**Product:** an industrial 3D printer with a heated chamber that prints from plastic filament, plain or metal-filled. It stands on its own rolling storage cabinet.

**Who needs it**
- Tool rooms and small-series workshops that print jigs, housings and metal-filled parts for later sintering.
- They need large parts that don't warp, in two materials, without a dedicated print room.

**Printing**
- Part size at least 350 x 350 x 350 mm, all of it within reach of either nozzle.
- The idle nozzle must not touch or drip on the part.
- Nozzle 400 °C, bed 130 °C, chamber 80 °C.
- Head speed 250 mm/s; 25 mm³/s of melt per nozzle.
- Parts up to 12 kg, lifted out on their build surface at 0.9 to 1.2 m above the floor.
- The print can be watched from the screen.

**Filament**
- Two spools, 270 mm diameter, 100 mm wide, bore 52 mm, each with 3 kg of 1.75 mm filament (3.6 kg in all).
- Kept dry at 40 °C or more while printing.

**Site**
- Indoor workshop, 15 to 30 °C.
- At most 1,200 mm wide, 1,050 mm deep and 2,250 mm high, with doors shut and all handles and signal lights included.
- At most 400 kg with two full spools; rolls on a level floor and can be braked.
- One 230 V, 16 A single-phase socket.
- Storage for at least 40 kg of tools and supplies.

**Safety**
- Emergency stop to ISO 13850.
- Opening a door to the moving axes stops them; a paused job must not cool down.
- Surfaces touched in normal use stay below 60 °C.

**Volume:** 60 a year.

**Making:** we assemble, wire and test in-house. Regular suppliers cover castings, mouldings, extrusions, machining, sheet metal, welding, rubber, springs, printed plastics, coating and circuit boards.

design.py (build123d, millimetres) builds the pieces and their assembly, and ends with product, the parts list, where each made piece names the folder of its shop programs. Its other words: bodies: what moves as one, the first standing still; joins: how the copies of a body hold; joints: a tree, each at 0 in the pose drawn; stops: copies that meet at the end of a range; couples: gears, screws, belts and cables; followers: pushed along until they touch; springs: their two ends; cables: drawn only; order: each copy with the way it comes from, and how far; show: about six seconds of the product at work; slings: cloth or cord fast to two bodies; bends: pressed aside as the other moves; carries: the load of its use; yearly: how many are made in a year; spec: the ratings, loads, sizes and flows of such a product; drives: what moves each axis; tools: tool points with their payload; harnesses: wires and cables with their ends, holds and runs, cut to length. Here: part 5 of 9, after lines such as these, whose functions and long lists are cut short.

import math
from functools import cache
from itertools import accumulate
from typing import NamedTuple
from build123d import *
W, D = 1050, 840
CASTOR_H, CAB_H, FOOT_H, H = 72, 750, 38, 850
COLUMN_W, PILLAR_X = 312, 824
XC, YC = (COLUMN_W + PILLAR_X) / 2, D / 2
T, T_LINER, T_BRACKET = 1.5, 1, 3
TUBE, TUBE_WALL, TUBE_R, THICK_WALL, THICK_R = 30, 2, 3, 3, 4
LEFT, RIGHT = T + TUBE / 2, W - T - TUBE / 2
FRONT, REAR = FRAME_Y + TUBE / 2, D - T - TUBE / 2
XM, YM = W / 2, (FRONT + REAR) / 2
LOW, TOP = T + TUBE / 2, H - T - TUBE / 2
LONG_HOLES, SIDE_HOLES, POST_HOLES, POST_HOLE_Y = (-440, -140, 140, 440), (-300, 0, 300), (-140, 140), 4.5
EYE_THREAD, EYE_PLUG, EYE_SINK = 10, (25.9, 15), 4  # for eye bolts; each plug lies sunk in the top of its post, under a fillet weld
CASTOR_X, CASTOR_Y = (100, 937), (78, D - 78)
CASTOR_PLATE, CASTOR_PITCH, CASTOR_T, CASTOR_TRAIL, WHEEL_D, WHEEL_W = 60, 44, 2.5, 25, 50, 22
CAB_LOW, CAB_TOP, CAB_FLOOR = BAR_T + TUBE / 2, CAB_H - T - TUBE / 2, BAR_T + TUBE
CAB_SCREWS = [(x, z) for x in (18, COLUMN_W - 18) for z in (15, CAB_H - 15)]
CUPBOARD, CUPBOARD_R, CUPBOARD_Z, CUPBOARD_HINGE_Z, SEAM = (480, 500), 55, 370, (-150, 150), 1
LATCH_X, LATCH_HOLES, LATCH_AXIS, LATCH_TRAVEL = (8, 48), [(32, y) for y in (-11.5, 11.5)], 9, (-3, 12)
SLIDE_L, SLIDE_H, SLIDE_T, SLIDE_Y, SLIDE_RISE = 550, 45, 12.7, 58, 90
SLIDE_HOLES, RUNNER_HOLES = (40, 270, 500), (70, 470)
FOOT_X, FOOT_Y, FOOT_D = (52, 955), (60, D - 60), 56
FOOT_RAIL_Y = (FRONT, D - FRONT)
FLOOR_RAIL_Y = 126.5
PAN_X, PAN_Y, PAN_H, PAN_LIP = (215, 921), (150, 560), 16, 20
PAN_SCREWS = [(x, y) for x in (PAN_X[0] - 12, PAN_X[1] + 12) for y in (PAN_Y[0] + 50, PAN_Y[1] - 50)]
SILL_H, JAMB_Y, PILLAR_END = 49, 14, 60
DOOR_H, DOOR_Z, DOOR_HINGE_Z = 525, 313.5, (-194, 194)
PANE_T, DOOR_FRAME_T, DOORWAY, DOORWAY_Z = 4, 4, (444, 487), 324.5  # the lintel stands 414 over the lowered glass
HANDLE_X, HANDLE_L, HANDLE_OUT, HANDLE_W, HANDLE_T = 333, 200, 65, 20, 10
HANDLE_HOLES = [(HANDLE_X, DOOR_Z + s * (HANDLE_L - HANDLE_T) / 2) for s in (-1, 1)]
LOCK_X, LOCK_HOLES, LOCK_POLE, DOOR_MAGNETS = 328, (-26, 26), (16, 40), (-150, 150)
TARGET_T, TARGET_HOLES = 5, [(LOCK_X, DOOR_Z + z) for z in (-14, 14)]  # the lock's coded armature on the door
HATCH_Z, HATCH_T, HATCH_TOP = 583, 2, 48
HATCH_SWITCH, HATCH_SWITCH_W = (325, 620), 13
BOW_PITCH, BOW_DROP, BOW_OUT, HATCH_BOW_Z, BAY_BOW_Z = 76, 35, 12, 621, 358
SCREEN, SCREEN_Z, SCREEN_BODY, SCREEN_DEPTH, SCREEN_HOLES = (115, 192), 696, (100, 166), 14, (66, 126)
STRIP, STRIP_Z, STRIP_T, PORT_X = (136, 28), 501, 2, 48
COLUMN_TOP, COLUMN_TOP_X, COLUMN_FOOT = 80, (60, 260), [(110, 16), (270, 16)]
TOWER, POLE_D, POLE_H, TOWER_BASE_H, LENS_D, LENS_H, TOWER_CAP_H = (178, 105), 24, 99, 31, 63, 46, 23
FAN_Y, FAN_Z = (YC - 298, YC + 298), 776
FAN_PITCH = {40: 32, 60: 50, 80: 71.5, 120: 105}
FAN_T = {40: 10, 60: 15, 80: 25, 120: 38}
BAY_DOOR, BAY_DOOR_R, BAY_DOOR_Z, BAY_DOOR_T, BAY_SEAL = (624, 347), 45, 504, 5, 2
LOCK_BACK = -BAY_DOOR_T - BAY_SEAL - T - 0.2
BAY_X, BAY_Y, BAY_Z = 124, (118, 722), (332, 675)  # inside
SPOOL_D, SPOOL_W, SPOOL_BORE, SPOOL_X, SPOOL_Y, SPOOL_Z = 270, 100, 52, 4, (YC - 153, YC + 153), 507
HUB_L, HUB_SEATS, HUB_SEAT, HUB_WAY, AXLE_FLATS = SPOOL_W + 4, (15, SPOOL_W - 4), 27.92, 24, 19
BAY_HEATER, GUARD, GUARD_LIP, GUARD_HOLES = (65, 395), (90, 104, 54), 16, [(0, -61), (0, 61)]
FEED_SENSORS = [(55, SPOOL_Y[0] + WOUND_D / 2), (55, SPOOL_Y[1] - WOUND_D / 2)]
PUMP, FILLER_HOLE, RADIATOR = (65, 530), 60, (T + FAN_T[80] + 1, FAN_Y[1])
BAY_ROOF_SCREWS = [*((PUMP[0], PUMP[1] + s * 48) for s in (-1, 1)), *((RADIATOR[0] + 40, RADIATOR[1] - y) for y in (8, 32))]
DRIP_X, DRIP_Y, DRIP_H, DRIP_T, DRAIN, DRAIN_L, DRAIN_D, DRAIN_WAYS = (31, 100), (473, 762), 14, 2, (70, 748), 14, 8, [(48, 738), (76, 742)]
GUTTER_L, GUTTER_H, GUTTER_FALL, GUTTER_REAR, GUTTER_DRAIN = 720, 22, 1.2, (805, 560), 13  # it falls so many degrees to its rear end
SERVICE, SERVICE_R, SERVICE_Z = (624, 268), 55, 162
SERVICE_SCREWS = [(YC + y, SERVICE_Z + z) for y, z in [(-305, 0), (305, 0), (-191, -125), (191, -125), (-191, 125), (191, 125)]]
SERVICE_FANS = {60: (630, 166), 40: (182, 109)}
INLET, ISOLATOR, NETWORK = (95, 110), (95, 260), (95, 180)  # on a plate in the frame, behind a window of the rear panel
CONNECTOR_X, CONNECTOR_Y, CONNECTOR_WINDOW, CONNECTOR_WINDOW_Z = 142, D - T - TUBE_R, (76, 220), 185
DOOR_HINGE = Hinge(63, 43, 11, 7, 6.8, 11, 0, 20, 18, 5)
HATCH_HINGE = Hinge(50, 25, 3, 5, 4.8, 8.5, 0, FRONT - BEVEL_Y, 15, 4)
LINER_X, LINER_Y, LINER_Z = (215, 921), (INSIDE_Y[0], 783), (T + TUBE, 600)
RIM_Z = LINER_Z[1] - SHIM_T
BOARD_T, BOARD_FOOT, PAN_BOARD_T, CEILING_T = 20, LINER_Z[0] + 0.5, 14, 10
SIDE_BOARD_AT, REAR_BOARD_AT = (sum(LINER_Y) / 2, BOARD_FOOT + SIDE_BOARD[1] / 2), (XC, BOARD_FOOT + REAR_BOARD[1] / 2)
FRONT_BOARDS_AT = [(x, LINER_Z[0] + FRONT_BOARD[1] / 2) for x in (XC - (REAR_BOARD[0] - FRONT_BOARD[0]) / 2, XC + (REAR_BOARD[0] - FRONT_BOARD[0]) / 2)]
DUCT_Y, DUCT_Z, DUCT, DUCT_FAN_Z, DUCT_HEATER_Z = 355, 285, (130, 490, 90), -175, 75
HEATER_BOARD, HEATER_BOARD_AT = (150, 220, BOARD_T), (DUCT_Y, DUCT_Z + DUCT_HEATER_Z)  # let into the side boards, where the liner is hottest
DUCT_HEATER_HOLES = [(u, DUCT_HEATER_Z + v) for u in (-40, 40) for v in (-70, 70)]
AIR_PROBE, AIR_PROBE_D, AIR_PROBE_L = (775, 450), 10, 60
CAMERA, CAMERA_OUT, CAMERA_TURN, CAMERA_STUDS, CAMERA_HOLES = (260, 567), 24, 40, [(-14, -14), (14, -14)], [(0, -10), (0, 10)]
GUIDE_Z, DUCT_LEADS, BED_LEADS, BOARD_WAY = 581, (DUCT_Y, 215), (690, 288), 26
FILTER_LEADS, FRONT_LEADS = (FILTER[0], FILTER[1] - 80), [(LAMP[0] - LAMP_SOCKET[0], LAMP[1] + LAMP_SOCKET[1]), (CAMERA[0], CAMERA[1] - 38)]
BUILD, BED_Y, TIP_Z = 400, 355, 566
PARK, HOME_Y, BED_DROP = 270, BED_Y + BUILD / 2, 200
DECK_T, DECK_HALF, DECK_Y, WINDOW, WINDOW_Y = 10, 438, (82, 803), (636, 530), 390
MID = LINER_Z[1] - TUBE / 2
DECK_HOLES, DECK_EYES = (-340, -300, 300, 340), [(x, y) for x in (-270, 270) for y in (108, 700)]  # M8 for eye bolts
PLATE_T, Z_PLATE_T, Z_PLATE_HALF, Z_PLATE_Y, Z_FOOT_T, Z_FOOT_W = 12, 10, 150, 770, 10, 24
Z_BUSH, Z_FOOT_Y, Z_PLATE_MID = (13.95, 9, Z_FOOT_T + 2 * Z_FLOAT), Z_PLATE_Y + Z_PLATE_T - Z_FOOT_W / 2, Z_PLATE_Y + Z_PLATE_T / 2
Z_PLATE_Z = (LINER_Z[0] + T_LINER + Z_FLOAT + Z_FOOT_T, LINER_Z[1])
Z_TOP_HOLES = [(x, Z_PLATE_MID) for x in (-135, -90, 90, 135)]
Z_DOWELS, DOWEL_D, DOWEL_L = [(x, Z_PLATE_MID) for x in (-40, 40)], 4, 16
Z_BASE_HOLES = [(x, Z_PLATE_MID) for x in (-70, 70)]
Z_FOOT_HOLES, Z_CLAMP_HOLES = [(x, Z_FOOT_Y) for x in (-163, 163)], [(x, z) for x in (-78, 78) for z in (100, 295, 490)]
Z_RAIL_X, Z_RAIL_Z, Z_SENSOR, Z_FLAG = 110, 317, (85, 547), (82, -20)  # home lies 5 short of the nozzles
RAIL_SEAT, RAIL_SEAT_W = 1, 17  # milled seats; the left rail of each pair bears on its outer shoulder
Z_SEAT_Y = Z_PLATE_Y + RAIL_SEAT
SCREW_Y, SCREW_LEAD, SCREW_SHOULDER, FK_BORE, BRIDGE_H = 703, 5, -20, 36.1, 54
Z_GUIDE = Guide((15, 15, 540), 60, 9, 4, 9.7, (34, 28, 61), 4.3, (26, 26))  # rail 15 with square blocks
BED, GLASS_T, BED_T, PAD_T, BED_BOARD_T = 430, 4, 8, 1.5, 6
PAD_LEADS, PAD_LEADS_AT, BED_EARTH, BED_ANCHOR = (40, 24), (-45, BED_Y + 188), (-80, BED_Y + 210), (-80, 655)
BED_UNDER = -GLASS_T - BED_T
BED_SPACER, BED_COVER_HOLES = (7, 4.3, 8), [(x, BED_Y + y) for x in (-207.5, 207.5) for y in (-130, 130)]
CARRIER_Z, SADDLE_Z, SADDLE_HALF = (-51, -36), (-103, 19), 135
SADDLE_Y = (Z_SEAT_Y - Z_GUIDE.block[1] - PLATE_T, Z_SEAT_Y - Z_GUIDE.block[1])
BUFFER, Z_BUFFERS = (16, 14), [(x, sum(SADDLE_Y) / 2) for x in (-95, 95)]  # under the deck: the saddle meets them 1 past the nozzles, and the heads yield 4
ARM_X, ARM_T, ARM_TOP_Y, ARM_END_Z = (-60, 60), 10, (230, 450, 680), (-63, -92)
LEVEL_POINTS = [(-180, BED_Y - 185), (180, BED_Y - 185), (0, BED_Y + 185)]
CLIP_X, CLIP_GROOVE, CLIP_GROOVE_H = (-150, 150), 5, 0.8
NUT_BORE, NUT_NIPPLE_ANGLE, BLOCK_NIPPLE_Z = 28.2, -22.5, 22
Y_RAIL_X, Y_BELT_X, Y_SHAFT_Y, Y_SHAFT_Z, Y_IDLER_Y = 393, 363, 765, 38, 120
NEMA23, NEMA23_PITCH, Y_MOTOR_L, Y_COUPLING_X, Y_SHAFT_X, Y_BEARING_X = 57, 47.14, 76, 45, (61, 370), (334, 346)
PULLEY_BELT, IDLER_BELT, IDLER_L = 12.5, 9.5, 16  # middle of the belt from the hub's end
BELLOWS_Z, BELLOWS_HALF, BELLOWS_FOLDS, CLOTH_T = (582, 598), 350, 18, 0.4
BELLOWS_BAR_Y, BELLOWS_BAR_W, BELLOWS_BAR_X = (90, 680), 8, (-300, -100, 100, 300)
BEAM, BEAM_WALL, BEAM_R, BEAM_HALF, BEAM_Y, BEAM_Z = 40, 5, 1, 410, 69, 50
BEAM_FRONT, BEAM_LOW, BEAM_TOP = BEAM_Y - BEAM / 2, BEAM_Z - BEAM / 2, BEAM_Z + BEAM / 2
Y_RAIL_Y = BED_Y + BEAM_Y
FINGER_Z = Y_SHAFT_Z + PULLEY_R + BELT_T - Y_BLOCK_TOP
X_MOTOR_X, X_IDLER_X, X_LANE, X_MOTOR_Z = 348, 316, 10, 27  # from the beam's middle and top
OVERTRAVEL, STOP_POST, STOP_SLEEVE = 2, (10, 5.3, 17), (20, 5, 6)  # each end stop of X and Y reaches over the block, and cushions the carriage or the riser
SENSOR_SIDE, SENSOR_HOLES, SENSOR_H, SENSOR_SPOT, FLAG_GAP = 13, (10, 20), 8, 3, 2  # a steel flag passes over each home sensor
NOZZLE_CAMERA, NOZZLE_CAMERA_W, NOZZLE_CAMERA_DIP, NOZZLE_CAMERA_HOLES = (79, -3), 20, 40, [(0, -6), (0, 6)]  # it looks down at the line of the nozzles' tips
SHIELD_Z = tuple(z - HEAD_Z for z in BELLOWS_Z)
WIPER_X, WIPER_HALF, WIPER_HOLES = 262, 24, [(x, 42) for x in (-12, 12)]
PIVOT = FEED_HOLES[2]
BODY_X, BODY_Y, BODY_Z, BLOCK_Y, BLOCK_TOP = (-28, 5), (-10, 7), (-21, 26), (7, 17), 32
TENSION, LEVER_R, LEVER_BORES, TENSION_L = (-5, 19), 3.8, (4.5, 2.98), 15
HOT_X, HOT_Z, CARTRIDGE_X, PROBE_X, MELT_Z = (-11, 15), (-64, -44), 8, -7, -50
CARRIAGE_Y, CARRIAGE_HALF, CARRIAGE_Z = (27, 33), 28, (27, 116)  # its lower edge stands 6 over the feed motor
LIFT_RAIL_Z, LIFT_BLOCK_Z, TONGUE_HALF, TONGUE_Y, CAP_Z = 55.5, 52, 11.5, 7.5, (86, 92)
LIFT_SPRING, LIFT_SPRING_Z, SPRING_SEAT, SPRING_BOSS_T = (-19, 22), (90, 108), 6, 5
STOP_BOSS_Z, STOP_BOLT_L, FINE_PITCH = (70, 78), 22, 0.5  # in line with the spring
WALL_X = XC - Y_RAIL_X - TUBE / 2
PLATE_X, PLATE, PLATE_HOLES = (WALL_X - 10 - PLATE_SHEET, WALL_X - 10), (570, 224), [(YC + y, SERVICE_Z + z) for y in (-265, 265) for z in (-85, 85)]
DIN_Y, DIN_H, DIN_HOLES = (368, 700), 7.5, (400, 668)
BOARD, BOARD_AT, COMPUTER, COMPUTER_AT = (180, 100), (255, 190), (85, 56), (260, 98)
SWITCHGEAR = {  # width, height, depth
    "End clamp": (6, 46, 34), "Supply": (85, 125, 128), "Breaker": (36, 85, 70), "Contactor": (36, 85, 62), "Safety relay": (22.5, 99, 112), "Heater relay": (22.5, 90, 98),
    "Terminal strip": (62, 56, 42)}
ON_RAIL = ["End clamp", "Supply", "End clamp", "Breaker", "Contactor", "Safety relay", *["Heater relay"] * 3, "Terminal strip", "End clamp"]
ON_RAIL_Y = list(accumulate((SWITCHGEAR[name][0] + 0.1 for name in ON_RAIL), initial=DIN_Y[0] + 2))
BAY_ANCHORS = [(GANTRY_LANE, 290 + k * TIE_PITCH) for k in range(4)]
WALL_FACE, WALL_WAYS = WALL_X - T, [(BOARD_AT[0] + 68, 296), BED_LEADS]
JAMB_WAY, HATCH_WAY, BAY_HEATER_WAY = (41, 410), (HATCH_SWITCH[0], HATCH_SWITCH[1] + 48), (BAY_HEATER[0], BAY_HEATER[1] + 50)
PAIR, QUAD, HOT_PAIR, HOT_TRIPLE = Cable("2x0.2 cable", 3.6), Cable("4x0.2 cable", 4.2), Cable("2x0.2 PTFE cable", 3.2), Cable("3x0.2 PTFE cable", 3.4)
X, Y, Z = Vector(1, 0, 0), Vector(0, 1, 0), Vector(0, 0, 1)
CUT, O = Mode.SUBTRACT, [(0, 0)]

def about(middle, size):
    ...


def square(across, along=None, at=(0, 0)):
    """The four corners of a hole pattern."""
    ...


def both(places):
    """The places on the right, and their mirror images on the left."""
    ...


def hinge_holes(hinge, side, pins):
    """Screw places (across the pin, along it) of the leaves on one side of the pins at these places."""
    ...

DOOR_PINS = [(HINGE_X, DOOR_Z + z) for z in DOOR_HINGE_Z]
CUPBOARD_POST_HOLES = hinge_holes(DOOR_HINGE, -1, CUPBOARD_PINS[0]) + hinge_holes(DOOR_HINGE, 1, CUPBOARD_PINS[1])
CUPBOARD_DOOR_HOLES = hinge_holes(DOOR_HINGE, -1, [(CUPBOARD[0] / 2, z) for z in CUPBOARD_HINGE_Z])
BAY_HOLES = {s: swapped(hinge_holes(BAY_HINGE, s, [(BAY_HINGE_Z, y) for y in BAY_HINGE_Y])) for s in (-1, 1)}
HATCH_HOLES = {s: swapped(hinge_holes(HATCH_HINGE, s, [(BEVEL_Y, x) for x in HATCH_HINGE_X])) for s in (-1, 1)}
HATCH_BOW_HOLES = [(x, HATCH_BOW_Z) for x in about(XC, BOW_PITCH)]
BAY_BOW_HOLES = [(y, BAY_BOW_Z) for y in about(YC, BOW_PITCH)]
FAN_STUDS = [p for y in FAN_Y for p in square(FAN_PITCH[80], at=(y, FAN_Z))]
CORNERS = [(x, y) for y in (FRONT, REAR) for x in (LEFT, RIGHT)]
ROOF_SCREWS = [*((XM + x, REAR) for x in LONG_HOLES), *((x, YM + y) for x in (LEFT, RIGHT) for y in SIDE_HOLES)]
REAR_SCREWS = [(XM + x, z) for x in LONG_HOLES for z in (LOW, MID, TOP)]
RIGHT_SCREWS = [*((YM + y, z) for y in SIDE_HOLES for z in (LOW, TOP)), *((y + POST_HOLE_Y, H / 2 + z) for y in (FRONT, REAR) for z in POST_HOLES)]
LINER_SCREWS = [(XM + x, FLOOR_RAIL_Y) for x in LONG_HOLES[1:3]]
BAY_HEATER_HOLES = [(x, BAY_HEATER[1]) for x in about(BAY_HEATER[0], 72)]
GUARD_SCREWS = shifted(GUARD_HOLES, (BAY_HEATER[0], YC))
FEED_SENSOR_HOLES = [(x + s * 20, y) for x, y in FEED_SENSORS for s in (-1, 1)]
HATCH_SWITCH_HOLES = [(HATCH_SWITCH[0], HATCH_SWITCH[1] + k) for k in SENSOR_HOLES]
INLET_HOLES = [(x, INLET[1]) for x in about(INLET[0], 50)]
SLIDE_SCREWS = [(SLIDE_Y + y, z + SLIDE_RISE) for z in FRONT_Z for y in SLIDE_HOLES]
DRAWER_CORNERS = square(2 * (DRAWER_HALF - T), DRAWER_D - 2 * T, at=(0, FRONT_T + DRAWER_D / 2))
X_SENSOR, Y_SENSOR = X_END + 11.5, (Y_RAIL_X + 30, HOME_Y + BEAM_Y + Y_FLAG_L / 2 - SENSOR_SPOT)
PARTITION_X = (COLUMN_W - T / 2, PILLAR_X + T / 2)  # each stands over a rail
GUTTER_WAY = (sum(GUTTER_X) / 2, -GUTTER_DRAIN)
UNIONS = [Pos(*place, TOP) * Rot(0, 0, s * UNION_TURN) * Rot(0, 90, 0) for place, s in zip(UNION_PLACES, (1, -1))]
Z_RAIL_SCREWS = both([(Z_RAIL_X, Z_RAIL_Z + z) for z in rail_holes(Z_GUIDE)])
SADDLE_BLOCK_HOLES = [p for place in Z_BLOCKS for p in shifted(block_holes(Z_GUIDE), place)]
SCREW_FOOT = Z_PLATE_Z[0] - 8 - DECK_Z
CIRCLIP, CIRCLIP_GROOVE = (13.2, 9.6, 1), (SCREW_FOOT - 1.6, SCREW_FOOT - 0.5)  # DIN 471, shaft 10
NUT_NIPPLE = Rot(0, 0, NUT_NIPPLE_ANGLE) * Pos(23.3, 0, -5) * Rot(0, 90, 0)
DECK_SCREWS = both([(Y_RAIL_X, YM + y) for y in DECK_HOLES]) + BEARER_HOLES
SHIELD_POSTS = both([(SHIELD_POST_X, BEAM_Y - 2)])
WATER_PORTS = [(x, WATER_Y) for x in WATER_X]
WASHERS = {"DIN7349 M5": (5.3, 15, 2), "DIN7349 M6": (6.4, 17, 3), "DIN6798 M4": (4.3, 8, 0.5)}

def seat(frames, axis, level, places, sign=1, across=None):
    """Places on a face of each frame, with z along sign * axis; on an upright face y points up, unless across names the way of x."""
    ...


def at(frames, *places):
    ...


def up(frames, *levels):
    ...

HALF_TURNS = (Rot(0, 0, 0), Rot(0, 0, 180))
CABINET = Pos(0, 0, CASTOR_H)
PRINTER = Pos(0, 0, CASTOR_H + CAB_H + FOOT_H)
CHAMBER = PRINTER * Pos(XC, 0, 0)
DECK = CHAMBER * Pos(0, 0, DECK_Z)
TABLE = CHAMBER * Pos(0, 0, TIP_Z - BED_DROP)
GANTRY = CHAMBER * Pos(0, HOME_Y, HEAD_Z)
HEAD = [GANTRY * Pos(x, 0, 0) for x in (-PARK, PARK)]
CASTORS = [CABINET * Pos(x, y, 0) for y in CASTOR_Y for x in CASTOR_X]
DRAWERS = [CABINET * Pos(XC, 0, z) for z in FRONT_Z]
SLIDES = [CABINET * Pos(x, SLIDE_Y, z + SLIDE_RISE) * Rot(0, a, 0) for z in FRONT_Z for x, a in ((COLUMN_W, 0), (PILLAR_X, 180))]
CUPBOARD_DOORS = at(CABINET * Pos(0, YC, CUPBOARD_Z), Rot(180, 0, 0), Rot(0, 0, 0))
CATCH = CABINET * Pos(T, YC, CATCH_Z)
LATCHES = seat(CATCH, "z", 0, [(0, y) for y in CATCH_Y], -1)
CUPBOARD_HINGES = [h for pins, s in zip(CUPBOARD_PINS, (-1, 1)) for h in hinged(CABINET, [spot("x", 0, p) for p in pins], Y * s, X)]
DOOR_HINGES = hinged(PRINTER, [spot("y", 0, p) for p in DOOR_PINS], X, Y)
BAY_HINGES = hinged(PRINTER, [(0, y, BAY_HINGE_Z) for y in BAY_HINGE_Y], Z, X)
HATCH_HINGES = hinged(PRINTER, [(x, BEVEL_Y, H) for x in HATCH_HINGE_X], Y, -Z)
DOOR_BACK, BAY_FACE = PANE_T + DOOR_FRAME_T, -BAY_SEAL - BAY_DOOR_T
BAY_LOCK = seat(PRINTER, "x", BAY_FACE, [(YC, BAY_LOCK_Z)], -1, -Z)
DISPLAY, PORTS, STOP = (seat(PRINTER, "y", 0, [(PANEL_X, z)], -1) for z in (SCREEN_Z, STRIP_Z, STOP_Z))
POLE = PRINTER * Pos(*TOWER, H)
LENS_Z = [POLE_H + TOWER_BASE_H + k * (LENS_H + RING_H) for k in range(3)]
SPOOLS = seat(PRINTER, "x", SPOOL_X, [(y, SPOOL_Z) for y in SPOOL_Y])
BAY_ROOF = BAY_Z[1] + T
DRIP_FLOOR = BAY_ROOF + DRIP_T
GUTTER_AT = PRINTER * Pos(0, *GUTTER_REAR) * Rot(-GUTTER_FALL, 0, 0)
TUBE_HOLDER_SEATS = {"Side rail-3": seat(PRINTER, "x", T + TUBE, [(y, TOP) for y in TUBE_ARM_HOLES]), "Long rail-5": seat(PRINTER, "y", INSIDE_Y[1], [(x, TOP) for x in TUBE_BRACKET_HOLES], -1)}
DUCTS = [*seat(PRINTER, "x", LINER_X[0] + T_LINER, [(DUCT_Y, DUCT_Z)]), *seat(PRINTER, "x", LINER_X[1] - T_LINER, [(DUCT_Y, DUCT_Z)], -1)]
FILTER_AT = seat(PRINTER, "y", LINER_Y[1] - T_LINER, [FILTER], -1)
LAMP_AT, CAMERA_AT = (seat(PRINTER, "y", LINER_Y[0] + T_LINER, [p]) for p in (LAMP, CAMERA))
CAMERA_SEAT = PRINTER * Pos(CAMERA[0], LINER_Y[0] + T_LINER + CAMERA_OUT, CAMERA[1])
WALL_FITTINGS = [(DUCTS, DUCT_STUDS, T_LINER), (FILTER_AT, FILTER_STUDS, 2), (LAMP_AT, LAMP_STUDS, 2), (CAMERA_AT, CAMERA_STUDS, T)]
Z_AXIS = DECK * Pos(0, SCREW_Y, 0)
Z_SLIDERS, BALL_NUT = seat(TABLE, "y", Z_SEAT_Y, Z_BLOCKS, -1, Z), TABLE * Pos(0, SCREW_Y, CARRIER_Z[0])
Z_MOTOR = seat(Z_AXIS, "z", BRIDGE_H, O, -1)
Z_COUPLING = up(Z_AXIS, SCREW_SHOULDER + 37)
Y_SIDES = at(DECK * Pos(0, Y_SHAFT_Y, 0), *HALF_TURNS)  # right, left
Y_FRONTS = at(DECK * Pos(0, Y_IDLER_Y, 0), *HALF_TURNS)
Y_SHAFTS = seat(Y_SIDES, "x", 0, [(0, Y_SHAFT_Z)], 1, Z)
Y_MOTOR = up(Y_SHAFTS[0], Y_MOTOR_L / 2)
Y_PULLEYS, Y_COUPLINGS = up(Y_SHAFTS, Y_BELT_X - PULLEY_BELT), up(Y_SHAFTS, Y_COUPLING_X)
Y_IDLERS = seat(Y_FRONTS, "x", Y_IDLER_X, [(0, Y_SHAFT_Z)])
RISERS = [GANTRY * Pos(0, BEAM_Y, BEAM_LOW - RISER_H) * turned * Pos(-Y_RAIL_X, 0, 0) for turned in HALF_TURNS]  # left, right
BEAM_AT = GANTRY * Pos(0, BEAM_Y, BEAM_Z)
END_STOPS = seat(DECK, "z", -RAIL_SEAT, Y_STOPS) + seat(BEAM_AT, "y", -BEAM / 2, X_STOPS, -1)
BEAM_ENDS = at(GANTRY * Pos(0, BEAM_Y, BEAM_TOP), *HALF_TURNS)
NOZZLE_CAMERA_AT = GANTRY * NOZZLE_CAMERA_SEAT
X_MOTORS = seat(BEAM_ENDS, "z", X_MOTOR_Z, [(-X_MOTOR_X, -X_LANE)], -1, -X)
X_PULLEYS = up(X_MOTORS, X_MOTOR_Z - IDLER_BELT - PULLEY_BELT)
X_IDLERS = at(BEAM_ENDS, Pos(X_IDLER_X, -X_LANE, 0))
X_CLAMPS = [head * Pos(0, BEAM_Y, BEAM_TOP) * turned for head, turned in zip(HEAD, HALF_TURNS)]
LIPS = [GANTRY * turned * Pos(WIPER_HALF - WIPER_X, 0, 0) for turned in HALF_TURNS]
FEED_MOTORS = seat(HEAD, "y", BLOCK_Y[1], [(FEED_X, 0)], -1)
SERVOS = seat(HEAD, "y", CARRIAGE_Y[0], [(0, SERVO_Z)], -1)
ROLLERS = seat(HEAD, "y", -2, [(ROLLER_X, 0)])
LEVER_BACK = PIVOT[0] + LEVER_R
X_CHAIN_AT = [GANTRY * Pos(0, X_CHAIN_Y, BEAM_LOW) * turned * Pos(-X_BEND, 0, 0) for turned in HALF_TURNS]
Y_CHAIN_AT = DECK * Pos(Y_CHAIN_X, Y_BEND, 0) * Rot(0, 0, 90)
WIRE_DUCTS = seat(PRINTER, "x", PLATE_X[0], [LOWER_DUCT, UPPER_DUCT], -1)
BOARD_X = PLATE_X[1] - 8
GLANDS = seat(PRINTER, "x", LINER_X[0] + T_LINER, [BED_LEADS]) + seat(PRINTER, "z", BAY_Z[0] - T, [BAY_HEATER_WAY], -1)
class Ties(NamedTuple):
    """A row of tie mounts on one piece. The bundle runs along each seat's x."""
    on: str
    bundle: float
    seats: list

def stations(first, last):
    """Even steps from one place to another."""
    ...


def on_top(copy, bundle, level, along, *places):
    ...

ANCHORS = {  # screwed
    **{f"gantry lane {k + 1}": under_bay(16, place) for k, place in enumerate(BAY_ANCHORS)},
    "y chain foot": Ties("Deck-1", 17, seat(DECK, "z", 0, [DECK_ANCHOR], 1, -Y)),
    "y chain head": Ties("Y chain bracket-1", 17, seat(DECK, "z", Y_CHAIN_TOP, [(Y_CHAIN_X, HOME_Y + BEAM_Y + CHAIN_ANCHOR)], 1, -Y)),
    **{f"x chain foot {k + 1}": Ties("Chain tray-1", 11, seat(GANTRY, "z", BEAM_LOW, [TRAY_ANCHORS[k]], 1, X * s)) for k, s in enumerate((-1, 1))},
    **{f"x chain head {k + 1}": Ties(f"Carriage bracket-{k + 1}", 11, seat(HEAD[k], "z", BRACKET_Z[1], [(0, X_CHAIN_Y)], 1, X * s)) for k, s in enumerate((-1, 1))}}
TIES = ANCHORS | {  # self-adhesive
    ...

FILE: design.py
    "lan rail": Ties("Side rail-1", 5.5, seat(PRINTER, "x", T + TUBE, stations((640, LOW), (240, LOW)), 1, Y)),
    "lan floor": on_top("Floor-1", 5.5, T, X, (85, 165)),
    "fan panel": Ties("Service panel-1", PAIR.d, seat(PRINTER, "x", T, stations((300, 100), (540, 100)), 1, Y))}
GROMMETS = {  # the sheet that each sits in, and its seat in the middle of that sheet
    "Mains grommet": [("Electrics wall-1", place) for place in seat(PRINTER, "x", WALL_X - T / 2, WALL_WAYS, -1)],
    "Drain outlet": [("Floor-1", place) for place in seat(PRINTER, "z", T / 2, DRAIN_WAYS)] + [("Gutter-1", seat(GUTTER_AT, "z", T / 2, [GUTTER_WAY], -1)[0])],
    "Grommet": [("Jamb-1", seat(PRINTER, "x", COLUMN_W + T / 2, [JAMB_WAY], -1)[0]), ("Jamb-1", seat(PRINTER, "y", JAMB_Y + T / 2, [HATCH_WAY], -1)[0])]}
RIVET_NUTS = {  # the tube that each row sits in, and its seats on that tube's face
    "Rivet nut": [
        ("Head rail-1", seat(PRINTER, "z", H - T, [*((x, FRONT) for x in COLUMN_TOP_X), *HATCH_HOLES[1]])),
        ("Long rail-1", seat(PRINTER, "z", LINER_Z[0], LINER_SCREWS)), ("Long rail-5", seat(PRINTER, "z", H - T, [(XM + x, REAR) for x in LONG_HOLES])),
        *((f"Side rail-{n}", seat(PRINTER, "z", H - T, [(x, YM + y) for y in SIDE_HOLES])) for n, x in ((3, LEFT), (4, RIGHT))),
        *((f"Long rail-{n}", seat(PRINTER, "y", D - T, [(XM + x, z) for x in LONG_HOLES])) for n, z in ((2, LOW), (4, MID), (5, TOP))),
        *((f"Side rail-{n}", seat(PRINTER, "x", W - T, [(YM + y, z) for y in SIDE_HOLES])) for n, z in ((2, LOW), (4, TOP))),
        *((f"Post-{n}", seat(PRINTER, "x", W - T, [(y + POST_HOLE_Y, H / 2 + z) for z in POST_HOLES])) for n, y in ((2, FRONT), (4, REAR))),
        *TUBE_HOLDER_SEATS.items()],
    "Large rivet nut": [
        ("Foot rail-2", seat(CHAMBER, "z", LINER_Z[0], Z_FOOT_HOLES)),
        *((f"Deck rail-{n}", seat(CHAMBER, "z", RIM_Z, [(s * Y_RAIL_X, YM + y) for y in DECK_HOLES])) for n, s in ((1, -1), (2, 1)))]}
EARTH_TABS = {  # each cover's own earth lead goes from a tab on the welded shell to one on the cover
    "Service panel": [("Spool bay-1", seat(PRINTER, "z", BAY_Z[0] - T, [(45, 180)], -1)), ("Service panel-1", seat(PRINTER, "x", T, [(290, 235)]))],
    "Right panel": [("Floor-1", seat(PRINTER, "z", T, [(975, 265)])), ("Right panel-1", seat(PRINTER, "x", W - T, [(180, 130)], -1))],
    "Column": [("Floor-1", seat(PRINTER, "z", T, [(200, 36)])), ("Column-1", seat(PRINTER, "y", T, [(120, 130)]))],
    "Roof": [("Side rail-3", seat(PRINTER, "x", T + TUBE, [(200, TOP)])), ("Roof-1", seat(PRINTER, "z", H - T, [(120, 290)], -1))],
    "Rear panel": [("Floor-1", seat(PRINTER, "z", T, [(975, 740)])), ("Rear panel-1", seat(PRINTER, "y", D - T, [(975, 140)], -1))]}

PLACES = {
    "Castor bar": [CABINET * Pos(x, 0, 0) for x in CASTOR_X],
    "Cabinet floor": up(CABINET, CAB_FLOOR),
    "Cabinet post": [CABINET * Pos(x, y, (CAB_LOW + CAB_TOP) / 2) for x, y in CORNERS],
    "Cabinet long rail": [CABINET * Pos(XM, y, z) for z in (CAB_LOW, CAB_TOP) for y in (FRONT, REAR)] + [CABINET * Pos(XM, FOOT_Y[1], CAB_TOP)],
    "Cabinet side rail": [CABINET * Pos(x, YM, z) for z in (CAB_LOW, CAB_TOP) for x in (LEFT, RIGHT)] + [CABINET * Pos(x - 10, YM, CAB_LOW) for x in PARTITION_X],
    "Partition": [CABINET * Pos(x, 0, 0) for x in PARTITION_X],
    "Shelf": up(CABINET, CUPBOARD_Z),
    "Cabinet rear skin": [CABINET * Pos(0, D - T, 0)],
    "Cabinet top": up(CABINET, CAB_H - T),

    "Cabinet sill": [CABINET * Pos(XC, 0, 0), CABINET * Pos(XC, 0, CAB_H) * Rot(0, 180, 0)],
    **dict.fromkeys(["Cabinet left skin", "Cabinet right skin", "Column post", "Cabinet column"], [CABINET]),
    "Catch strip": [CATCH],
    **dict.fromkeys(["Push latch", "Latch plunger"], LATCHES),
    "Cupboard door": CUPBOARD_DOORS,
    **dict.fromkeys(["Cupboard hinge", "Cupboard hinge leaf"], CUPBOARD_HINGES),
    **dict.fromkeys(["Drawer", "Drawer front"], DRAWERS),
    "Drawer angle": at(DRAWERS, *(Pos(x, y, 0) * Rot(0, 0, a) for (x, y), a in zip(DRAWER_CORNERS, (0, 270, 90, 180)))),
    **dict.fromkeys(["Drawer slide", "Drawer runner"], SLIDES),
    **dict.fromkeys(["Castor plate", "Castor fork"], CASTORS),
    "Castor wheel": at(CASTORS, Pos(0, -CASTOR_TRAIL, WHEEL_D / 2 - CASTOR_H)),

    **dict.fromkeys(["Floor", "Left skin", "Service panel", "Spool bay", "Pillar", "Jamb", "Sill", "Pan", "Column", "Door glass", "Hatch", "Liner wall",
                     "Electrical plate", "Connector plate", "Tube arm", "Tube bracket"], [PRINTER]),
    "Post": [PRINTER * Pos(x, y, H / 2) * Rot(0, 180 * (x == LEFT), 0) for x, y in CORNERS],
    "Long rail": [PRINTER * Pos(XM, y, z) for y, z in [(FLOOR_RAIL_Y, LOW), (REAR, LOW), (FRONT, MID), (REAR, MID), (REAR, TOP)]],
    "Side rail": [PRINTER * Pos(x, YM, z) * Rot(0, 0, 180 * (x == LEFT)) for z in (LOW, TOP) for x in (LEFT, RIGHT)],
    "Head rail": [PRINTER * Pos(XM, FRONT, TOP)],
    "Foot rail": [PRINTER * Pos(XM, y, LOW) * Rot(a, 0, 0) for y, a in zip(FOOT_RAIL_Y, (0, 180))],
    "Deck rail": [CHAMBER * Pos(x, YM, RIM_Z - TUBE / 2) for x in (-Y_RAIL_X, Y_RAIL_X)],
    "Deck bearer": up(CHAMBER, RIM_Z),
    "Deck shim": seat(CHAMBER, "z", RIM_Z, DECK_SCREWS),
    "Eye plug": seat(PRINTER, "z", H - T - EYE_SINK, CORNERS),
    "Service frame": [PRINTER * Pos(T, 0, 0)],
    "Bay end": [PRINTER * Pos(0, y, 0) for y in (BAY_Y[0] - T / 2, BAY_Y[1] + T / 2)],
    "Axle bar": [PRINTER * Pos(BAY_X + T, 0, SPOOL_Z)],
    "Electrics wall": [PRINTER * Pos(WALL_X, 0, 0)],
    "Reveal": at(CHAMBER * Pos(0, 0, DOORWAY_Z), Rot(0, 0, 0), Rot(0, 180, 0)),
    "Roof": up(PRINTER, H - T),
    "Right panel": [PRINTER * Pos(W - T, 0, 0)],
    "Rear panel": [PRINTER * Pos(0, D - T, 0)],
    "Foot": [PRINTER * Pos(x, y, 0) for y in FOOT_Y for x in FOOT_X],
    "Foot pin": [PRINTER * Pos(x, y, -FOOT_H) for y in FOOT_Y for x in FOOT_X],
    **dict.fromkeys(["Door hinge", "Door hinge leaf"], DOOR_HINGES),
    "Door frame": [PRINTER * Pos(0, PANE_T, 0)],
    "Inner pane": [PRINTER * Pos(XC, DOOR_BACK, DOORWAY_Z)],
    "Door gasket": seat(PRINTER, "y", JAMB_Y, [(XC, DOORWAY_Z)], -1),
    "Door handle": [PRINTER * Pos(HANDLE_X, 0, DOOR_Z)],
    "Door lock": [PRINTER * Pos(LOCK_X, JAMB_Y + T, DOOR_Z)],
    "Lock target": [PRINTER * Pos(0, DOOR_BACK, 0)],
    **dict.fromkeys(["Hatch hinge", "Hatch hinge leaf"], HATCH_HINGES),
    "Hatch switch": seat(PRINTER, "y", JAMB_Y, [HATCH_SWITCH], -1, Z),
    "Bow handle": [PRINTER * Pos(XC, 0, HATCH_BOW_Z), PRINTER * Pos(BAY_FACE, YC, BAY_BOW_Z) * Rot(0, 0, -90)],
    **dict.fromkeys(["Bay hinge", "Bay hinge leaf"], BAY_HINGES),
    "Bay door": [PRINTER * Pos(-BAY_SEAL, 0, 0)],
    "Bay gasket": seat(PRINTER, "x", 0, [(YC, BAY_DOOR_Z)], -1),
    **dict.fromkeys(["Cam lock", "Lock plug"], BAY_LOCK),
    "Lock tongue": up(BAY_LOCK, LOCK_BACK),
    "Panel nut": up(BAY_LOCK, -BAY_DOOR_T) + seat(PORTS, "z", -T, both([(PORT_X, 0)])),
    "Large panel nut": up(POLE, -T) + seat(PRINTER, "y", CONNECTOR_Y - T, [NETWORK]),
    "Screen": DISPLAY,
    "Screen bracket": seat(DISPLAY, "z", 0, [(0, y) for y in about(0, SCREEN_HOLES[1])]),
    "Port strip": PORTS,
    "Power button": at(PORTS, Pos(-PORT_X, 0, STRIP_T)),
    "USB socket": at(PORTS, Pos(PORT_X, 0, STRIP_T)),
    "Stop plate": STOP,
    **dict.fromkeys(["Stop body", "Stop button"], up(STOP, T)),
    "Stop contacts": up(STOP, -T),
    **dict.fromkeys(["Isolator", "Isolator knob"], seat(PRINTER, "y", CONNECTOR_Y, [ISOLATOR])),
    "Isolator contacts": seat(PRINTER, "y", CONNECTOR_Y - T, [ISOLATOR]),
    "Mains inlet": seat(PRINTER, "y", CONNECTOR_Y, [INLET]),
    "Network socket": seat(PRINTER, "y", CONNECTOR_Y, [NETWORK]),
    "Tower base": [POLE],
    **{f"{colour} lens": up(POLE, z) for colour, z in zip(("Amber", "Red", "Green"), LENS_Z)},
    **{name: up(POLE, z + LENS_H) for name, z in zip(("Lower tower ring", "Upper tower ring", "Tower cap"), LENS_Z)},
    "Loft fan": seat(PRINTER, "x", T, [(y, FAN_Z) for y in FAN_Y]),
    "Electrics fan": seat(PRINTER, "x", T, [SERVICE_FANS[60]]),
    "Board fan": seat(PRINTER, "x", T, [SERVICE_FANS[40]]),
    **dict.fromkeys(["Spool", "Spool hub", "Hub cap", "Spool axle"], SPOOLS),
    **dict.fromkeys(["Hub bearing inner", "Hub bearing outer"], up(SPOOLS, *HUB_SEATS)),
    "Hub spacer": up(SPOOLS, HUB_SEATS[0] + 8),
    "Bay heater": [PRINTER * Pos(*BAY_HEATER, BAY_Z[0])],
    "Heater guard": [PRINTER * Pos(BAY_HEATER[0], YC, BAY_Z[0])],
    "Drip tray": up(PRINTER, BAY_ROOF),
    "Gutter": [GUTTER_AT],
    "Gutter end": at(GUTTER_AT, Pos(0, -GUTTER_L - T, 0), Pos()),
    "Tube union": at(PRINTER, *UNIONS),
    "Feed sensor": seat(PRINTER, "z", BAY_ROOF, FEED_SENSORS),
    "Pump": seat(PRINTER, "z", DRIP_FLOOR, [PUMP]),
    "Radiator": seat(PRINTER, "z", DRIP_FLOOR, [RADIATOR]),

    "Liner floor": up(PRINTER, LINER_Z[0]),
    "Liner front": [PRINTER * Pos(0, LINER_Y[0], 0)],
    "Bellows guide": [CHAMBER * Pos(0, sum(BELLOWS_BAR_Y) / 2, GUIDE_Z) * turned * Pos(LINER_X[0] + T_LINER - XC, 0, 0) for turned in HALF_TURNS],
    "Left insulation": seat(PRINTER, "x", LINER_X[0] - BOARD_T, [SIDE_BOARD_AT]),
    "Side insulation": seat(PRINTER, "x", LINER_X[1], [SIDE_BOARD_AT]),
    "Heater insulation": [place for x in (LINER_X[0] - BOARD_T, LINER_X[1]) for place in seat(PRINTER, "x", x, [HEATER_BOARD_AT])],
    "Rear insulation": seat(PRINTER, "y", LINER_Y[1], [REAR_BOARD_AT]),
    **{name: seat(PRINTER, "y", LINER_Y[0], [place], -1) for name, place in zip(("Lamp insulation", "Front insulation"), FRONT_BOARDS_AT)},
    "Floor insulation": [CHAMBER * Pos(0, (FLOOR_RAIL_Y + FOOT_RAIL_Y[1]) / 2, T)],
    "Pan insulation": [CHAMBER * Pos(0, sum(PAN_Y) / 2, T - PAN_H)],
    **dict.fromkeys(["Ceiling insulation", "Rim seal"], up(DECK, -DECK_T)),
    "Heater duct": DUCTS,
    "Chamber fan": at(DUCTS, Pos(0, DUCT_FAN_Z, DUCT[2] - T_LINER - FAN_T[120])),
    "Chamber heater": at(DUCTS, Pos(0, DUCT_HEATER_Z, DUCT[2] - T_LINER)),
    "Air filter": FILTER_AT,
    "Chamber lamp": LAMP_AT,
    "Camera bracket": [CAMERA_SEAT],
    "Camera": [CAMERA_SEAT * Rot(0, 0, CAMERA_TURN)],
    "Air probe": seat(PRINTER, "y", LINER_Y[1], [AIR_PROBE], -1),

    "Z foot": up(CHAMBER, Z_PLATE_Z[0] - Z_FOOT_T),
    "Z bush": seat(CHAMBER, "z", LINER_Z[0] + T_LINER, Z_FOOT_HOLES),
    "Z plate": [CHAMBER],
    "Z rail": seat(CHAMBER, "y", Z_SEAT_Y, both([(Z_RAIL_X, Z_RAIL_Z)]), -1, Z),
    "Z block": Z_SLIDERS,
    "Block nipple": [p for slider, s in zip(Z_SLIDERS, (-1, 1) * 2) for p in seat(slider, "x", s * Z_GUIDE.block[2] / 2, [(0, BLOCK_NIPPLE_Z)], s)],
    "Nut nipple": [BALL_NUT * NUT_NIPPLE],
    **dict.fromkeys(["Saddle", "Bed carrier", "Bed plate", "Bed heater", "Bed insulation"], [TABLE]),
    "Bed arm": [TABLE * Pos(x, 0, 0) for x in ARM_X],
    "Bed cover": up(TABLE, BED_UNDER - BED_SPACER[2]),
    "Bed spacer": seat(TABLE, "z", BED_UNDER, BED_COVER_HOLES, -1),
    "Bed cable clip": seat(TABLE, "z", CARRIER_Z[1], [BED_ANCHOR]),
    "Build glass": [TABLE * Pos(0, BED_Y, 0)],
    "Glass clip": [TABLE * Pos(0, BED_Y, 0) * turned * Pos(x, -BED / 2, 0) for turned in HALF_TURNS for x in CLIP_X],
    "Level spring": seat(TABLE, "z", CARRIER_Z[1], LEVEL_POINTS),
    **dict.fromkeys(["Ball screw", "Screw bearing", "Z motor bridge"], [Z_AXIS]),
    "Ball nut": [BALL_NUT],
    "Screw bearing sleeve": up(Z_AXIS, SCREW_SHOULDER),
    **dict.fromkeys(["Foot bearing inner", "Foot bearing outer"], up(Z_AXIS, SCREW_FOOT)),
    "Screw circlip": up(Z_AXIS, CIRCLIP_GROOVE[0]),
    "Z coupling": Z_COUPLING,
    **dict.fromkeys(["Z motor", "Z motor shaft"], Z_MOTOR),
    "Buffer": seat(DECK, "z", -DECK_T, Z_BUFFERS, -1),
    "Stop post": END_STOPS,
    "Stop sleeve": up(END_STOPS, STOP_POST[2]),
    "Home sensor": [*seat(CHAMBER, "y", Z_PLATE_Y, [Z_SENSOR], -1, -X), *seat(DECK, "z", 0, [Y_SENSOR], 1, Y),
                    *(seat(BEAM_AT, "y", -BEAM / 2, [(s * X_SENSOR, SENSOR_SIDE)], -1, X * s)[0] for s in (-1, 1))],

    "Deck": [DECK],
    "Y rail": seat(DECK, "z", -RAIL_SEAT, both([(Y_RAIL_X, Y_RAIL_Y)]), 1, Y),
    "Y block": seat(DECK, "z", -RAIL_SEAT, both([(Y_RAIL_X, HOME_Y + BEAM_Y)]), 1, Y),
    "Y motor bracket": Y_SIDES[:1],
    **dict.fromkeys(["Y motor", "Y motor shaft"], Y_MOTOR),
    "Y coupling": Y_COUPLINGS,
    "Y shaft": Y_SHAFTS,
    "Y bearing block": Y_SIDES,
    **dict.fromkeys(["Y bearing inner", "Y bearing outer"], up(Y_SHAFTS, Y_BEARING_X[1] - 7)),
    "Y pulley": Y_PULLEYS,
    "Y idler bracket": Y_FRONTS,
    **dict.fromkeys(["Idler", "Idler sleeve"], X_IDLERS + Y_IDLERS),
    "Y belt": [seat(DECK, "x", x, [((Y_IDLER_Y + Y_SHAFT_Y) / 2, Y_SHAFT_Z)])[0] for x in (Y_BELT_X, -Y_BELT_X)],
    "Bellows bar": seat(DECK, "z", -DECK_T, [(0, y) for y in BELLOWS_BAR_Y]),
    **dict.fromkeys(["Front bellows", "Rear bellows"], up(CHAMBER, BELLOWS_Z[0])),
    "Y chain": [Y_CHAIN_AT],
    "Riser": RISERS,
    "Y belt clamp": up(RISERS, FINGER_Z),
    "Y chain bracket": RISERS[:1],
    "Y flag": RISERS[1:],
    "Beam": [BEAM_AT],
    "Beam plug": seat(BEAM_AT, "z", 0, both([(Y_RAIL_X, 0)])),
    "X rail": seat(BEAM_AT, "y", -BEAM / 2, O, -1),
    "X block": seat(HEAD, "y", BEAM_FRONT, [(0, BEAM_Z)], -1),
    "X motor bracket": BEAM_ENDS,
    **dict.fromkeys(["X motor", "X motor shaft"], X_MOTORS),
    "X pulley": X_PULLEYS,
    "X belt": at(BEAM_ENDS, Pos((X_IDLER_X - X_MOTOR_X) / 2, -X_LANE, IDLER_BELT)),
    **dict.fromkeys(["Chain tray", "Heat shield", "Nozzle camera bracket"], [GANTRY]),
    "Nozzle camera": [NOZZLE_CAMERA_AT],
    "X chain": X_CHAIN_AT,
    "Shield post": seat(GANTRY, "z", SHIELD_Z[1], SHIELD_POSTS),
    **dict.fromkeys(["Slot brush", "Shield glass"], up(GANTRY, SHIELD_Z[1])),
    "Waste cup": seat(GANTRY, "z", 0, both([(WIPER_X, 0)])),
    **dict.fromkeys(["Wiper lip", "Lip keeper"], LIPS),

    **dict.fromkeys(["Carriage", "Carriage bracket", "Lift cap", "Lift hook", "Cooling block", "Extruder body", "Pinch lever", "Cold sleeve", "Heat break", "Heater block", "Nozzle"], HEAD),
    **dict.fromkeys(["X belt clamp", "Belt keeper"], X_CLAMPS),
    "Lift rail": seat(HEAD, "y", CARRIAGE_Y[0], [(0, LIFT_RAIL_Z)], -1, Z),
    "Lift block": seat(HEAD, "y", CARRIAGE_Y[0], [(0, LIFT_BLOCK_Z)], -1, Z),
    "Lift spring": seat(HEAD, "z", LIFT_SPRING_Z[0], [LIFT_SPRING]),
    "Stop bolt": seat(HEAD, "z", CAP_Z[0], [LIFT_SPRING]),
    "Stop bolt nut": seat(HEAD, "z", STOP_BOSS_Z[1], [LIFT_SPRING]),
    "X flag": [head * Pos(0, CARRIAGE_Y[1] + 1.5 * T_BRACKET, 0) * turned for head, turned in zip(HEAD, HALF_TURNS[::-1])],
    **dict.fromkeys(["Lift servo", "Servo output", "Lift cam"], SERVOS),
    **dict.fromkeys(["Feed motor", "Feed motor shaft", "Feed wheel"], FEED_MOTORS),
    "Lever bush": seat(HEAD, "y", BODY_Y[0], [PIVOT]),
    **dict.fromkeys(["Pinch roller inner", "Pinch roller outer"], ROLLERS),
    "Pinch spring": seat(HEAD, "x", LEVER_BACK, [TENSION]),
    "Cartridge": at(HEAD, Pos(CARTRIDGE_X, 0, 0)),
    "Thermocouple": at(HEAD, Pos(PROBE_X, 0, HOT_Z[1])),
    "Tube fitting": up(HEAD, BODY_Z[1]),
    "Hose fitting": seat(HEAD, "z", BLOCK_TOP, WATER_PORTS),

    "DIN rail": seat(PRINTER, "x", PLATE_X[0], [(sum(DIN_Y) / 2, SERVICE_Z)], -1),
    **{name: seat(PRINTER, "x", PLATE_X[0], [(y + size[0] / 2, SERVICE_Z) for unit, y in zip(ON_RAIL, ON_RAIL_Y) if unit == name], -1) for name, size in SWITCHGEAR.items()},
    "Lower duct": WIRE_DUCTS[:1], "Upper duct": WIRE_DUCTS[1:], "Duct lid": WIRE_DUCTS,
    "Controller": seat(PRINTER, "x", BOARD_X, [BOARD_AT], -1),
    "Computer": seat(PRINTER, "x", BOARD_X, [COMPUTER_AT], -1),
    "Tie saddle": [row.seats[0] for row in ANCHORS.values()],
    "Tie mount": [place for name, row in TIES.items() if name not in ANCHORS for place in row.seats],
    **{name: [place for sheet, place in seats] for name, seats in GROMMETS.items()},
    "Liner grommet": [place for x in (LINER_X[0] + T_LINER / 2, LINER_X[1] - T_LINER / 2) for place in seat(PRINTER, "x", x, [DUCT_LEADS])]
    + seat(PRINTER, "y", LINER_Y[0] + T_LINER / 2, FRONT_LEADS[1:]),
    "Cable gland": GLANDS,
    "Gland nut": up(GLANDS[0], -T_LINER) + up(GLANDS[1], -T),
    **{name: [place for rail, seats in rows for place in seats] for name, rows in RIVET_NUTS.items()},
    "Earth tab": [seats[0] for pair in EARTH_TABS.values() for sheet, seats in pair],
    "Filler plug": seat(PRINTER, "z", H - T / 2, [PUMP]),
}


def small_fan(size, level, sign):
    return seat(PRINTER, "x", level, square(FAN_PITCH[size], at=SERVICE_FANS[size]), sign)


def set_screws(frames, radius, *levels):
    return seat(frames, "x", radius, [(0, z) for z in levels])


DUCT_FAN_HOLES = square(FAN_PITCH[120], at=(0, DUCT_FAN_Z))
# Screws and plain nuts on the axes, motors, pulleys, fans, hubs, hinges and castors are set with medium thread locker; those of the hot ends with anti-seize.
FASTENERS = {
    "Castor screw": ("ISO7380 M6x10", seat(CASTORS, "z", -CASTOR_T, square(CASTOR_PITCH), -1)),
    "Cabinet column nut": ("CLINCH M4", seat(CABINET, "y", 2 * T, CAB_SCREWS)),
    "Cabinet column screw": ("ISO7380 M4x8", seat(CABINET, "y", 0, CAB_SCREWS, -1)),
    "Slide nut": ("CLINCH M4", seat(CABINET, "x", COLUMN_W - T, SLIDE_SCREWS, -1) + seat(CABINET, "x", PILLAR_X + T, SLIDE_SCREWS)),
    "Slide screw": ("ISO7380 M4x6", seat(SLIDES, "x", 1.5, [(y, 0) for y in SLIDE_HOLES])),
    "Runner screw": ("ISO7380 M4x6", seat(SLIDES, "x", SLIDE_T + T, [(y, 0) for y in RUNNER_HOLES])),
    "Cupboard hinge screw": ("ISO7380 M5x8", seat(CABINET, "x", T, CUPBOARD_POST_HOLES) + seat(CUPBOARD_DOORS, "x", T, CUPBOARD_DOOR_HOLES)),
    "Latch screw": ("ISO7380 M3x6", seat(LATCHES, "z", 2.5, LATCH_HOLES)),

    "Foot nut": ("ISO4032 M10", up(PLACES["Foot"], T + TUBE)),
    "Floor nut": ("CLINCH M4", seat(PRINTER, "z", T, PAN_SCREWS + COLUMN_FOOT)),
    "Pan screw": ("ISO7380 M4x8", seat(PRINTER, "z", -T, PAN_SCREWS, -1) + seat(PRINTER, "z", -T, COLUMN_FOOT, -1)),
    "Roof screw": ("ISO7380 M4x10", seat(PRINTER, "z", H, ROOF_SCREWS) + seat(PRINTER, "z", H, [(x, FRONT) for x in COLUMN_TOP_X])),
    "Eye plug screw": ("ISO4026 M10x16", seat(PRINTER, "z", H, CORNERS)),
    "Panel screw": ("ISO7380 M4x10", seat(PRINTER, "y", D, REAR_SCREWS) + seat(PRINTER, "x", W, RIGHT_SCREWS)),
    "Service panel screw": ("ISO7380 M4x8", seat(PRINTER, "x", 0, SERVICE_SCREWS, -1)),
    "Loft fan stud": ("STUD M4x30", seat(PRINTER, "x", 0, FAN_STUDS)),
    "Loft fan nut": ("ISO4032 M4", seat(PRINTER, "x", T + FAN_T[80], FAN_STUDS)),
    "Electrics fan screw": ("ISO7380 M3x20", small_fan(60, 0, -1)),
    "Board fan stud": ("STUD M3x15", small_fan(40, 0, 1)),
    "Small fan nut": ("ISO4032 M3", [p for size in SERVICE_FANS for p in small_fan(size, T + FAN_T[size], 1)]),
    "Pillar hinge screw": ("ISO7380 M5x8", seat(PRINTER, "y", T, hinge_holes(DOOR_HINGE, 1, DOOR_PINS))),
    "Door screw": ("ISO7380 M5x16", seat(PRINTER, "y", DOOR_BACK, hinge_holes(DOOR_HINGE, -1, DOOR_PINS) + HANDLE_HOLES)),
    "Door lock screw": ("ISO7380 M4x8", seat(PRINTER, "y", JAMB_Y, [(LOCK_X, DOOR_Z + z) for z in LOCK_HOLES], -1)),
    "Target screw": ("ISO10642 M3x8", seat(PRINTER, "y", DOOR_BACK + TARGET_T, TARGET_HOLES)),
    "Door magnet": ("MAGNET 14x5", seat(PRINTER, "y", JAMB_Y, [(LOCK_X, DOOR_Z + z) for z in DOOR_MAGNETS], -1)),  # 30 N on the door's frame, against 5 N of the gasket
    "Hatch nut": ("CLINCH M4", seat(PRINTER, "z", H - HATCH_T, HATCH_HOLES[-1], -1)),
    "Hatch screw": ("ISO7380 M4x8", seat(PRINTER, "z", H + HATCH_HINGE.thick, HATCH_HOLES[-1]) + seat(PRINTER, "y", HATCH_T, HATCH_BOW_HOLES)),
    "Hatch hinge screw": ("ISO7380 M4x12", seat(PRINTER, "z", H + HATCH_HINGE.thick, HATCH_HOLES[1])),
    "Hatch magnet": ("MAGNET 10x3", seat(PRINTER, "y", HATCH_T, [(HATCH_SWITCH[0], HATCH_SWITCH[1] + 2)])),
    "Hatch switch screw": ("ISO7380 M3x12", seat(PRINTER, "y", JAMB_Y - 8, HATCH_SWITCH_HOLES, -1)),
    "Hatch switch nut": ("ISO4032 M3", seat(PRINTER, "y", JAMB_Y + T, HATCH_SWITCH_HOLES)),
    "Bay hinge screw": ("ISO7380 M5x10", seat(PRINTER, "x", T, BAY_HOLES[1]) + seat(PRINTER, "x", -BAY_SEAL, BAY_HOLES[-1])),
    "Bay handle screw": ("ISO7380 M4x12", seat(PRINTER, "x", -BAY_SEAL, BAY_BOW_HOLES)),
    "Tongue screw": ("ISO7380 M4x8", seat(BAY_LOCK, "z", LOCK_BACK - T_BRACKET, O, -1)),
    "Screen screw": ("ISO7380 M3x6", seat(DISPLAY, "z", -SCREEN_DEPTH - T, square(*SCREEN_HOLES), -1)),
    "Inlet screw": ("ISO7380 M3x8", seat(PRINTER, "y", CONNECTOR_Y + 3, INLET_HOLES)),
    "Inlet nut": ("CLINCH M3", seat(PRINTER, "y", CONNECTOR_Y - T, INLET_HOLES, -1)),

    "Small bay nut": ("CLINCH M3", seat(PRINTER, "z", BAY_Z[1], FEED_SENSOR_HOLES, -1) + seat(PRINTER, "z", BAY_Z[0], BAY_ANCHORS)),
    "Bay nut": ("CLINCH M4", seat(PRINTER, "z", BAY_Z[1], BAY_ROOF_SCREWS, -1) + seat(PRINTER, "z", BAY_Z[0] - T, BAY_HEATER_HOLES + GUARD_SCREWS, -1)),
    "Cooling screw": ("ISO7380 M4x10", seat(PRINTER, "z", DRIP_FLOOR + 3, BAY_ROOF_SCREWS[:2]) + seat(PRINTER, "z", DRIP_FLOOR + 2, BAY_ROOF_SCREWS[2:])),
    "Bay heater screw": ("ISO7380 M4x8", seat(PRINTER, "z", BAY_Z[0] + 2, BAY_HEATER_HOLES) + seat(PRINTER, "z", BAY_Z[0] + T_LINER, GUARD_SCREWS)),
    "Feed sensor screw": ("ISO7380 M3x8", seat(PRINTER, "z", BAY_ROOF + 3, FEED_SENSOR_HOLES)),
    "Tube holder screw": ("ISO7380 M4x12", up([place for seats in TUBE_HOLDER_SEATS.values() for place in seats], T_BRACKET)),
    "Union nut": ("ISO4035 M12x1", seat(PLACES["Tube union"], "z", -T_BRACKET, O, -1)),
    "Hub washer": ("DIN7349 M6", seat(SPOOLS, "z", HUB_SEATS[0], O, -1)),
    "Hub screw": ("ISO4762 M6x16", seat(SPOOLS, "z", HUB_SEATS[0] - WASHERS["DIN7349 M6"][2], O, -1)),

    "Liner screw": ("ISO7380 M4x10", seat(PRINTER, "z", LINER_Z[0] + T_LINER, LINER_SCREWS)),
    "Liner stud": ("STUD M4x8", [p for frames, studs, t in WALL_FITTINGS for p in seat(frames, "z", -T_LINER, studs)]),
    "Liner nut": ("ISO4032 M4", [p for frames, studs, t in WALL_FITTINGS for p in seat(frames, "z", t, studs)]),
    "Camera screw": ("ISO7380 M3x6", seat(PLACES["Camera"], "z", -T, CAMERA_HOLES, -1) + seat(NOZZLE_CAMERA_AT, "z", -T, NOZZLE_CAMERA_HOLES, -1)),
    "Air probe nut": ("ISO4032 M10", up(PLACES["Air probe"], T_LINER)),
    "Chamber fan screw": ("ISO7380 M4x45", seat(DUCTS, "z", DUCT[2], DUCT_FAN_HOLES)),
    "Chamber fan nut": ("ISO4032 M4", seat(DUCTS, "z", DUCT[2] - T_LINER - FAN_T[120], DUCT_FAN_HOLES, -1)),
    "Chamber heater screw": ("ISO7380 M4x8", seat(DUCTS, "z", DUCT[2], DUCT_HEATER_HOLES)),

    "Z base screw": ("ISO4762 M5x16", seat(PLACES["Z foot"], "z", 5.5, Z_BASE_HOLES, -1)),
    "Z dowel": (f"ISO2338 {DOWEL_D}x{DOWEL_L}", [p for z, s in zip(Z_PLATE_Z, (1, -1)) for p in seat(CHAMBER, "z", z + s * DOWEL_L / 2, Z_DOWELS, -s)]),
    "Z foot washer": ("DIN7349 M5", up(PLACES["Z bush"], Z_BUSH[2])),
    "Z foot screw": ("ISO4762 M5x30", up(PLACES["Z bush"], Z_BUSH[2] + WASHERS["DIN7349 M5"][2])),
    "Z top screw": ("ISO4762 M5x20", seat(DECK, "z", 0, Z_TOP_HOLES)),
    "Z rail screw": ("ISO4762 M4x16", seat(CHAMBER, "y", Z_SEAT_Y - Z_GUIDE.under_head, Z_RAIL_SCREWS, -1)),
    "Z block screw": ("ISO4762 M4x16", seat(TABLE, "y", SADDLE_Y[0], SADDLE_BLOCK_HOLES, -1)),
    "Z pad": ("FOOT 10x3", seat(CHAMBER, "z", Z_PLATE_Z[0], both([(22, sum(SADDLE_Y) / 2)]), -1)),
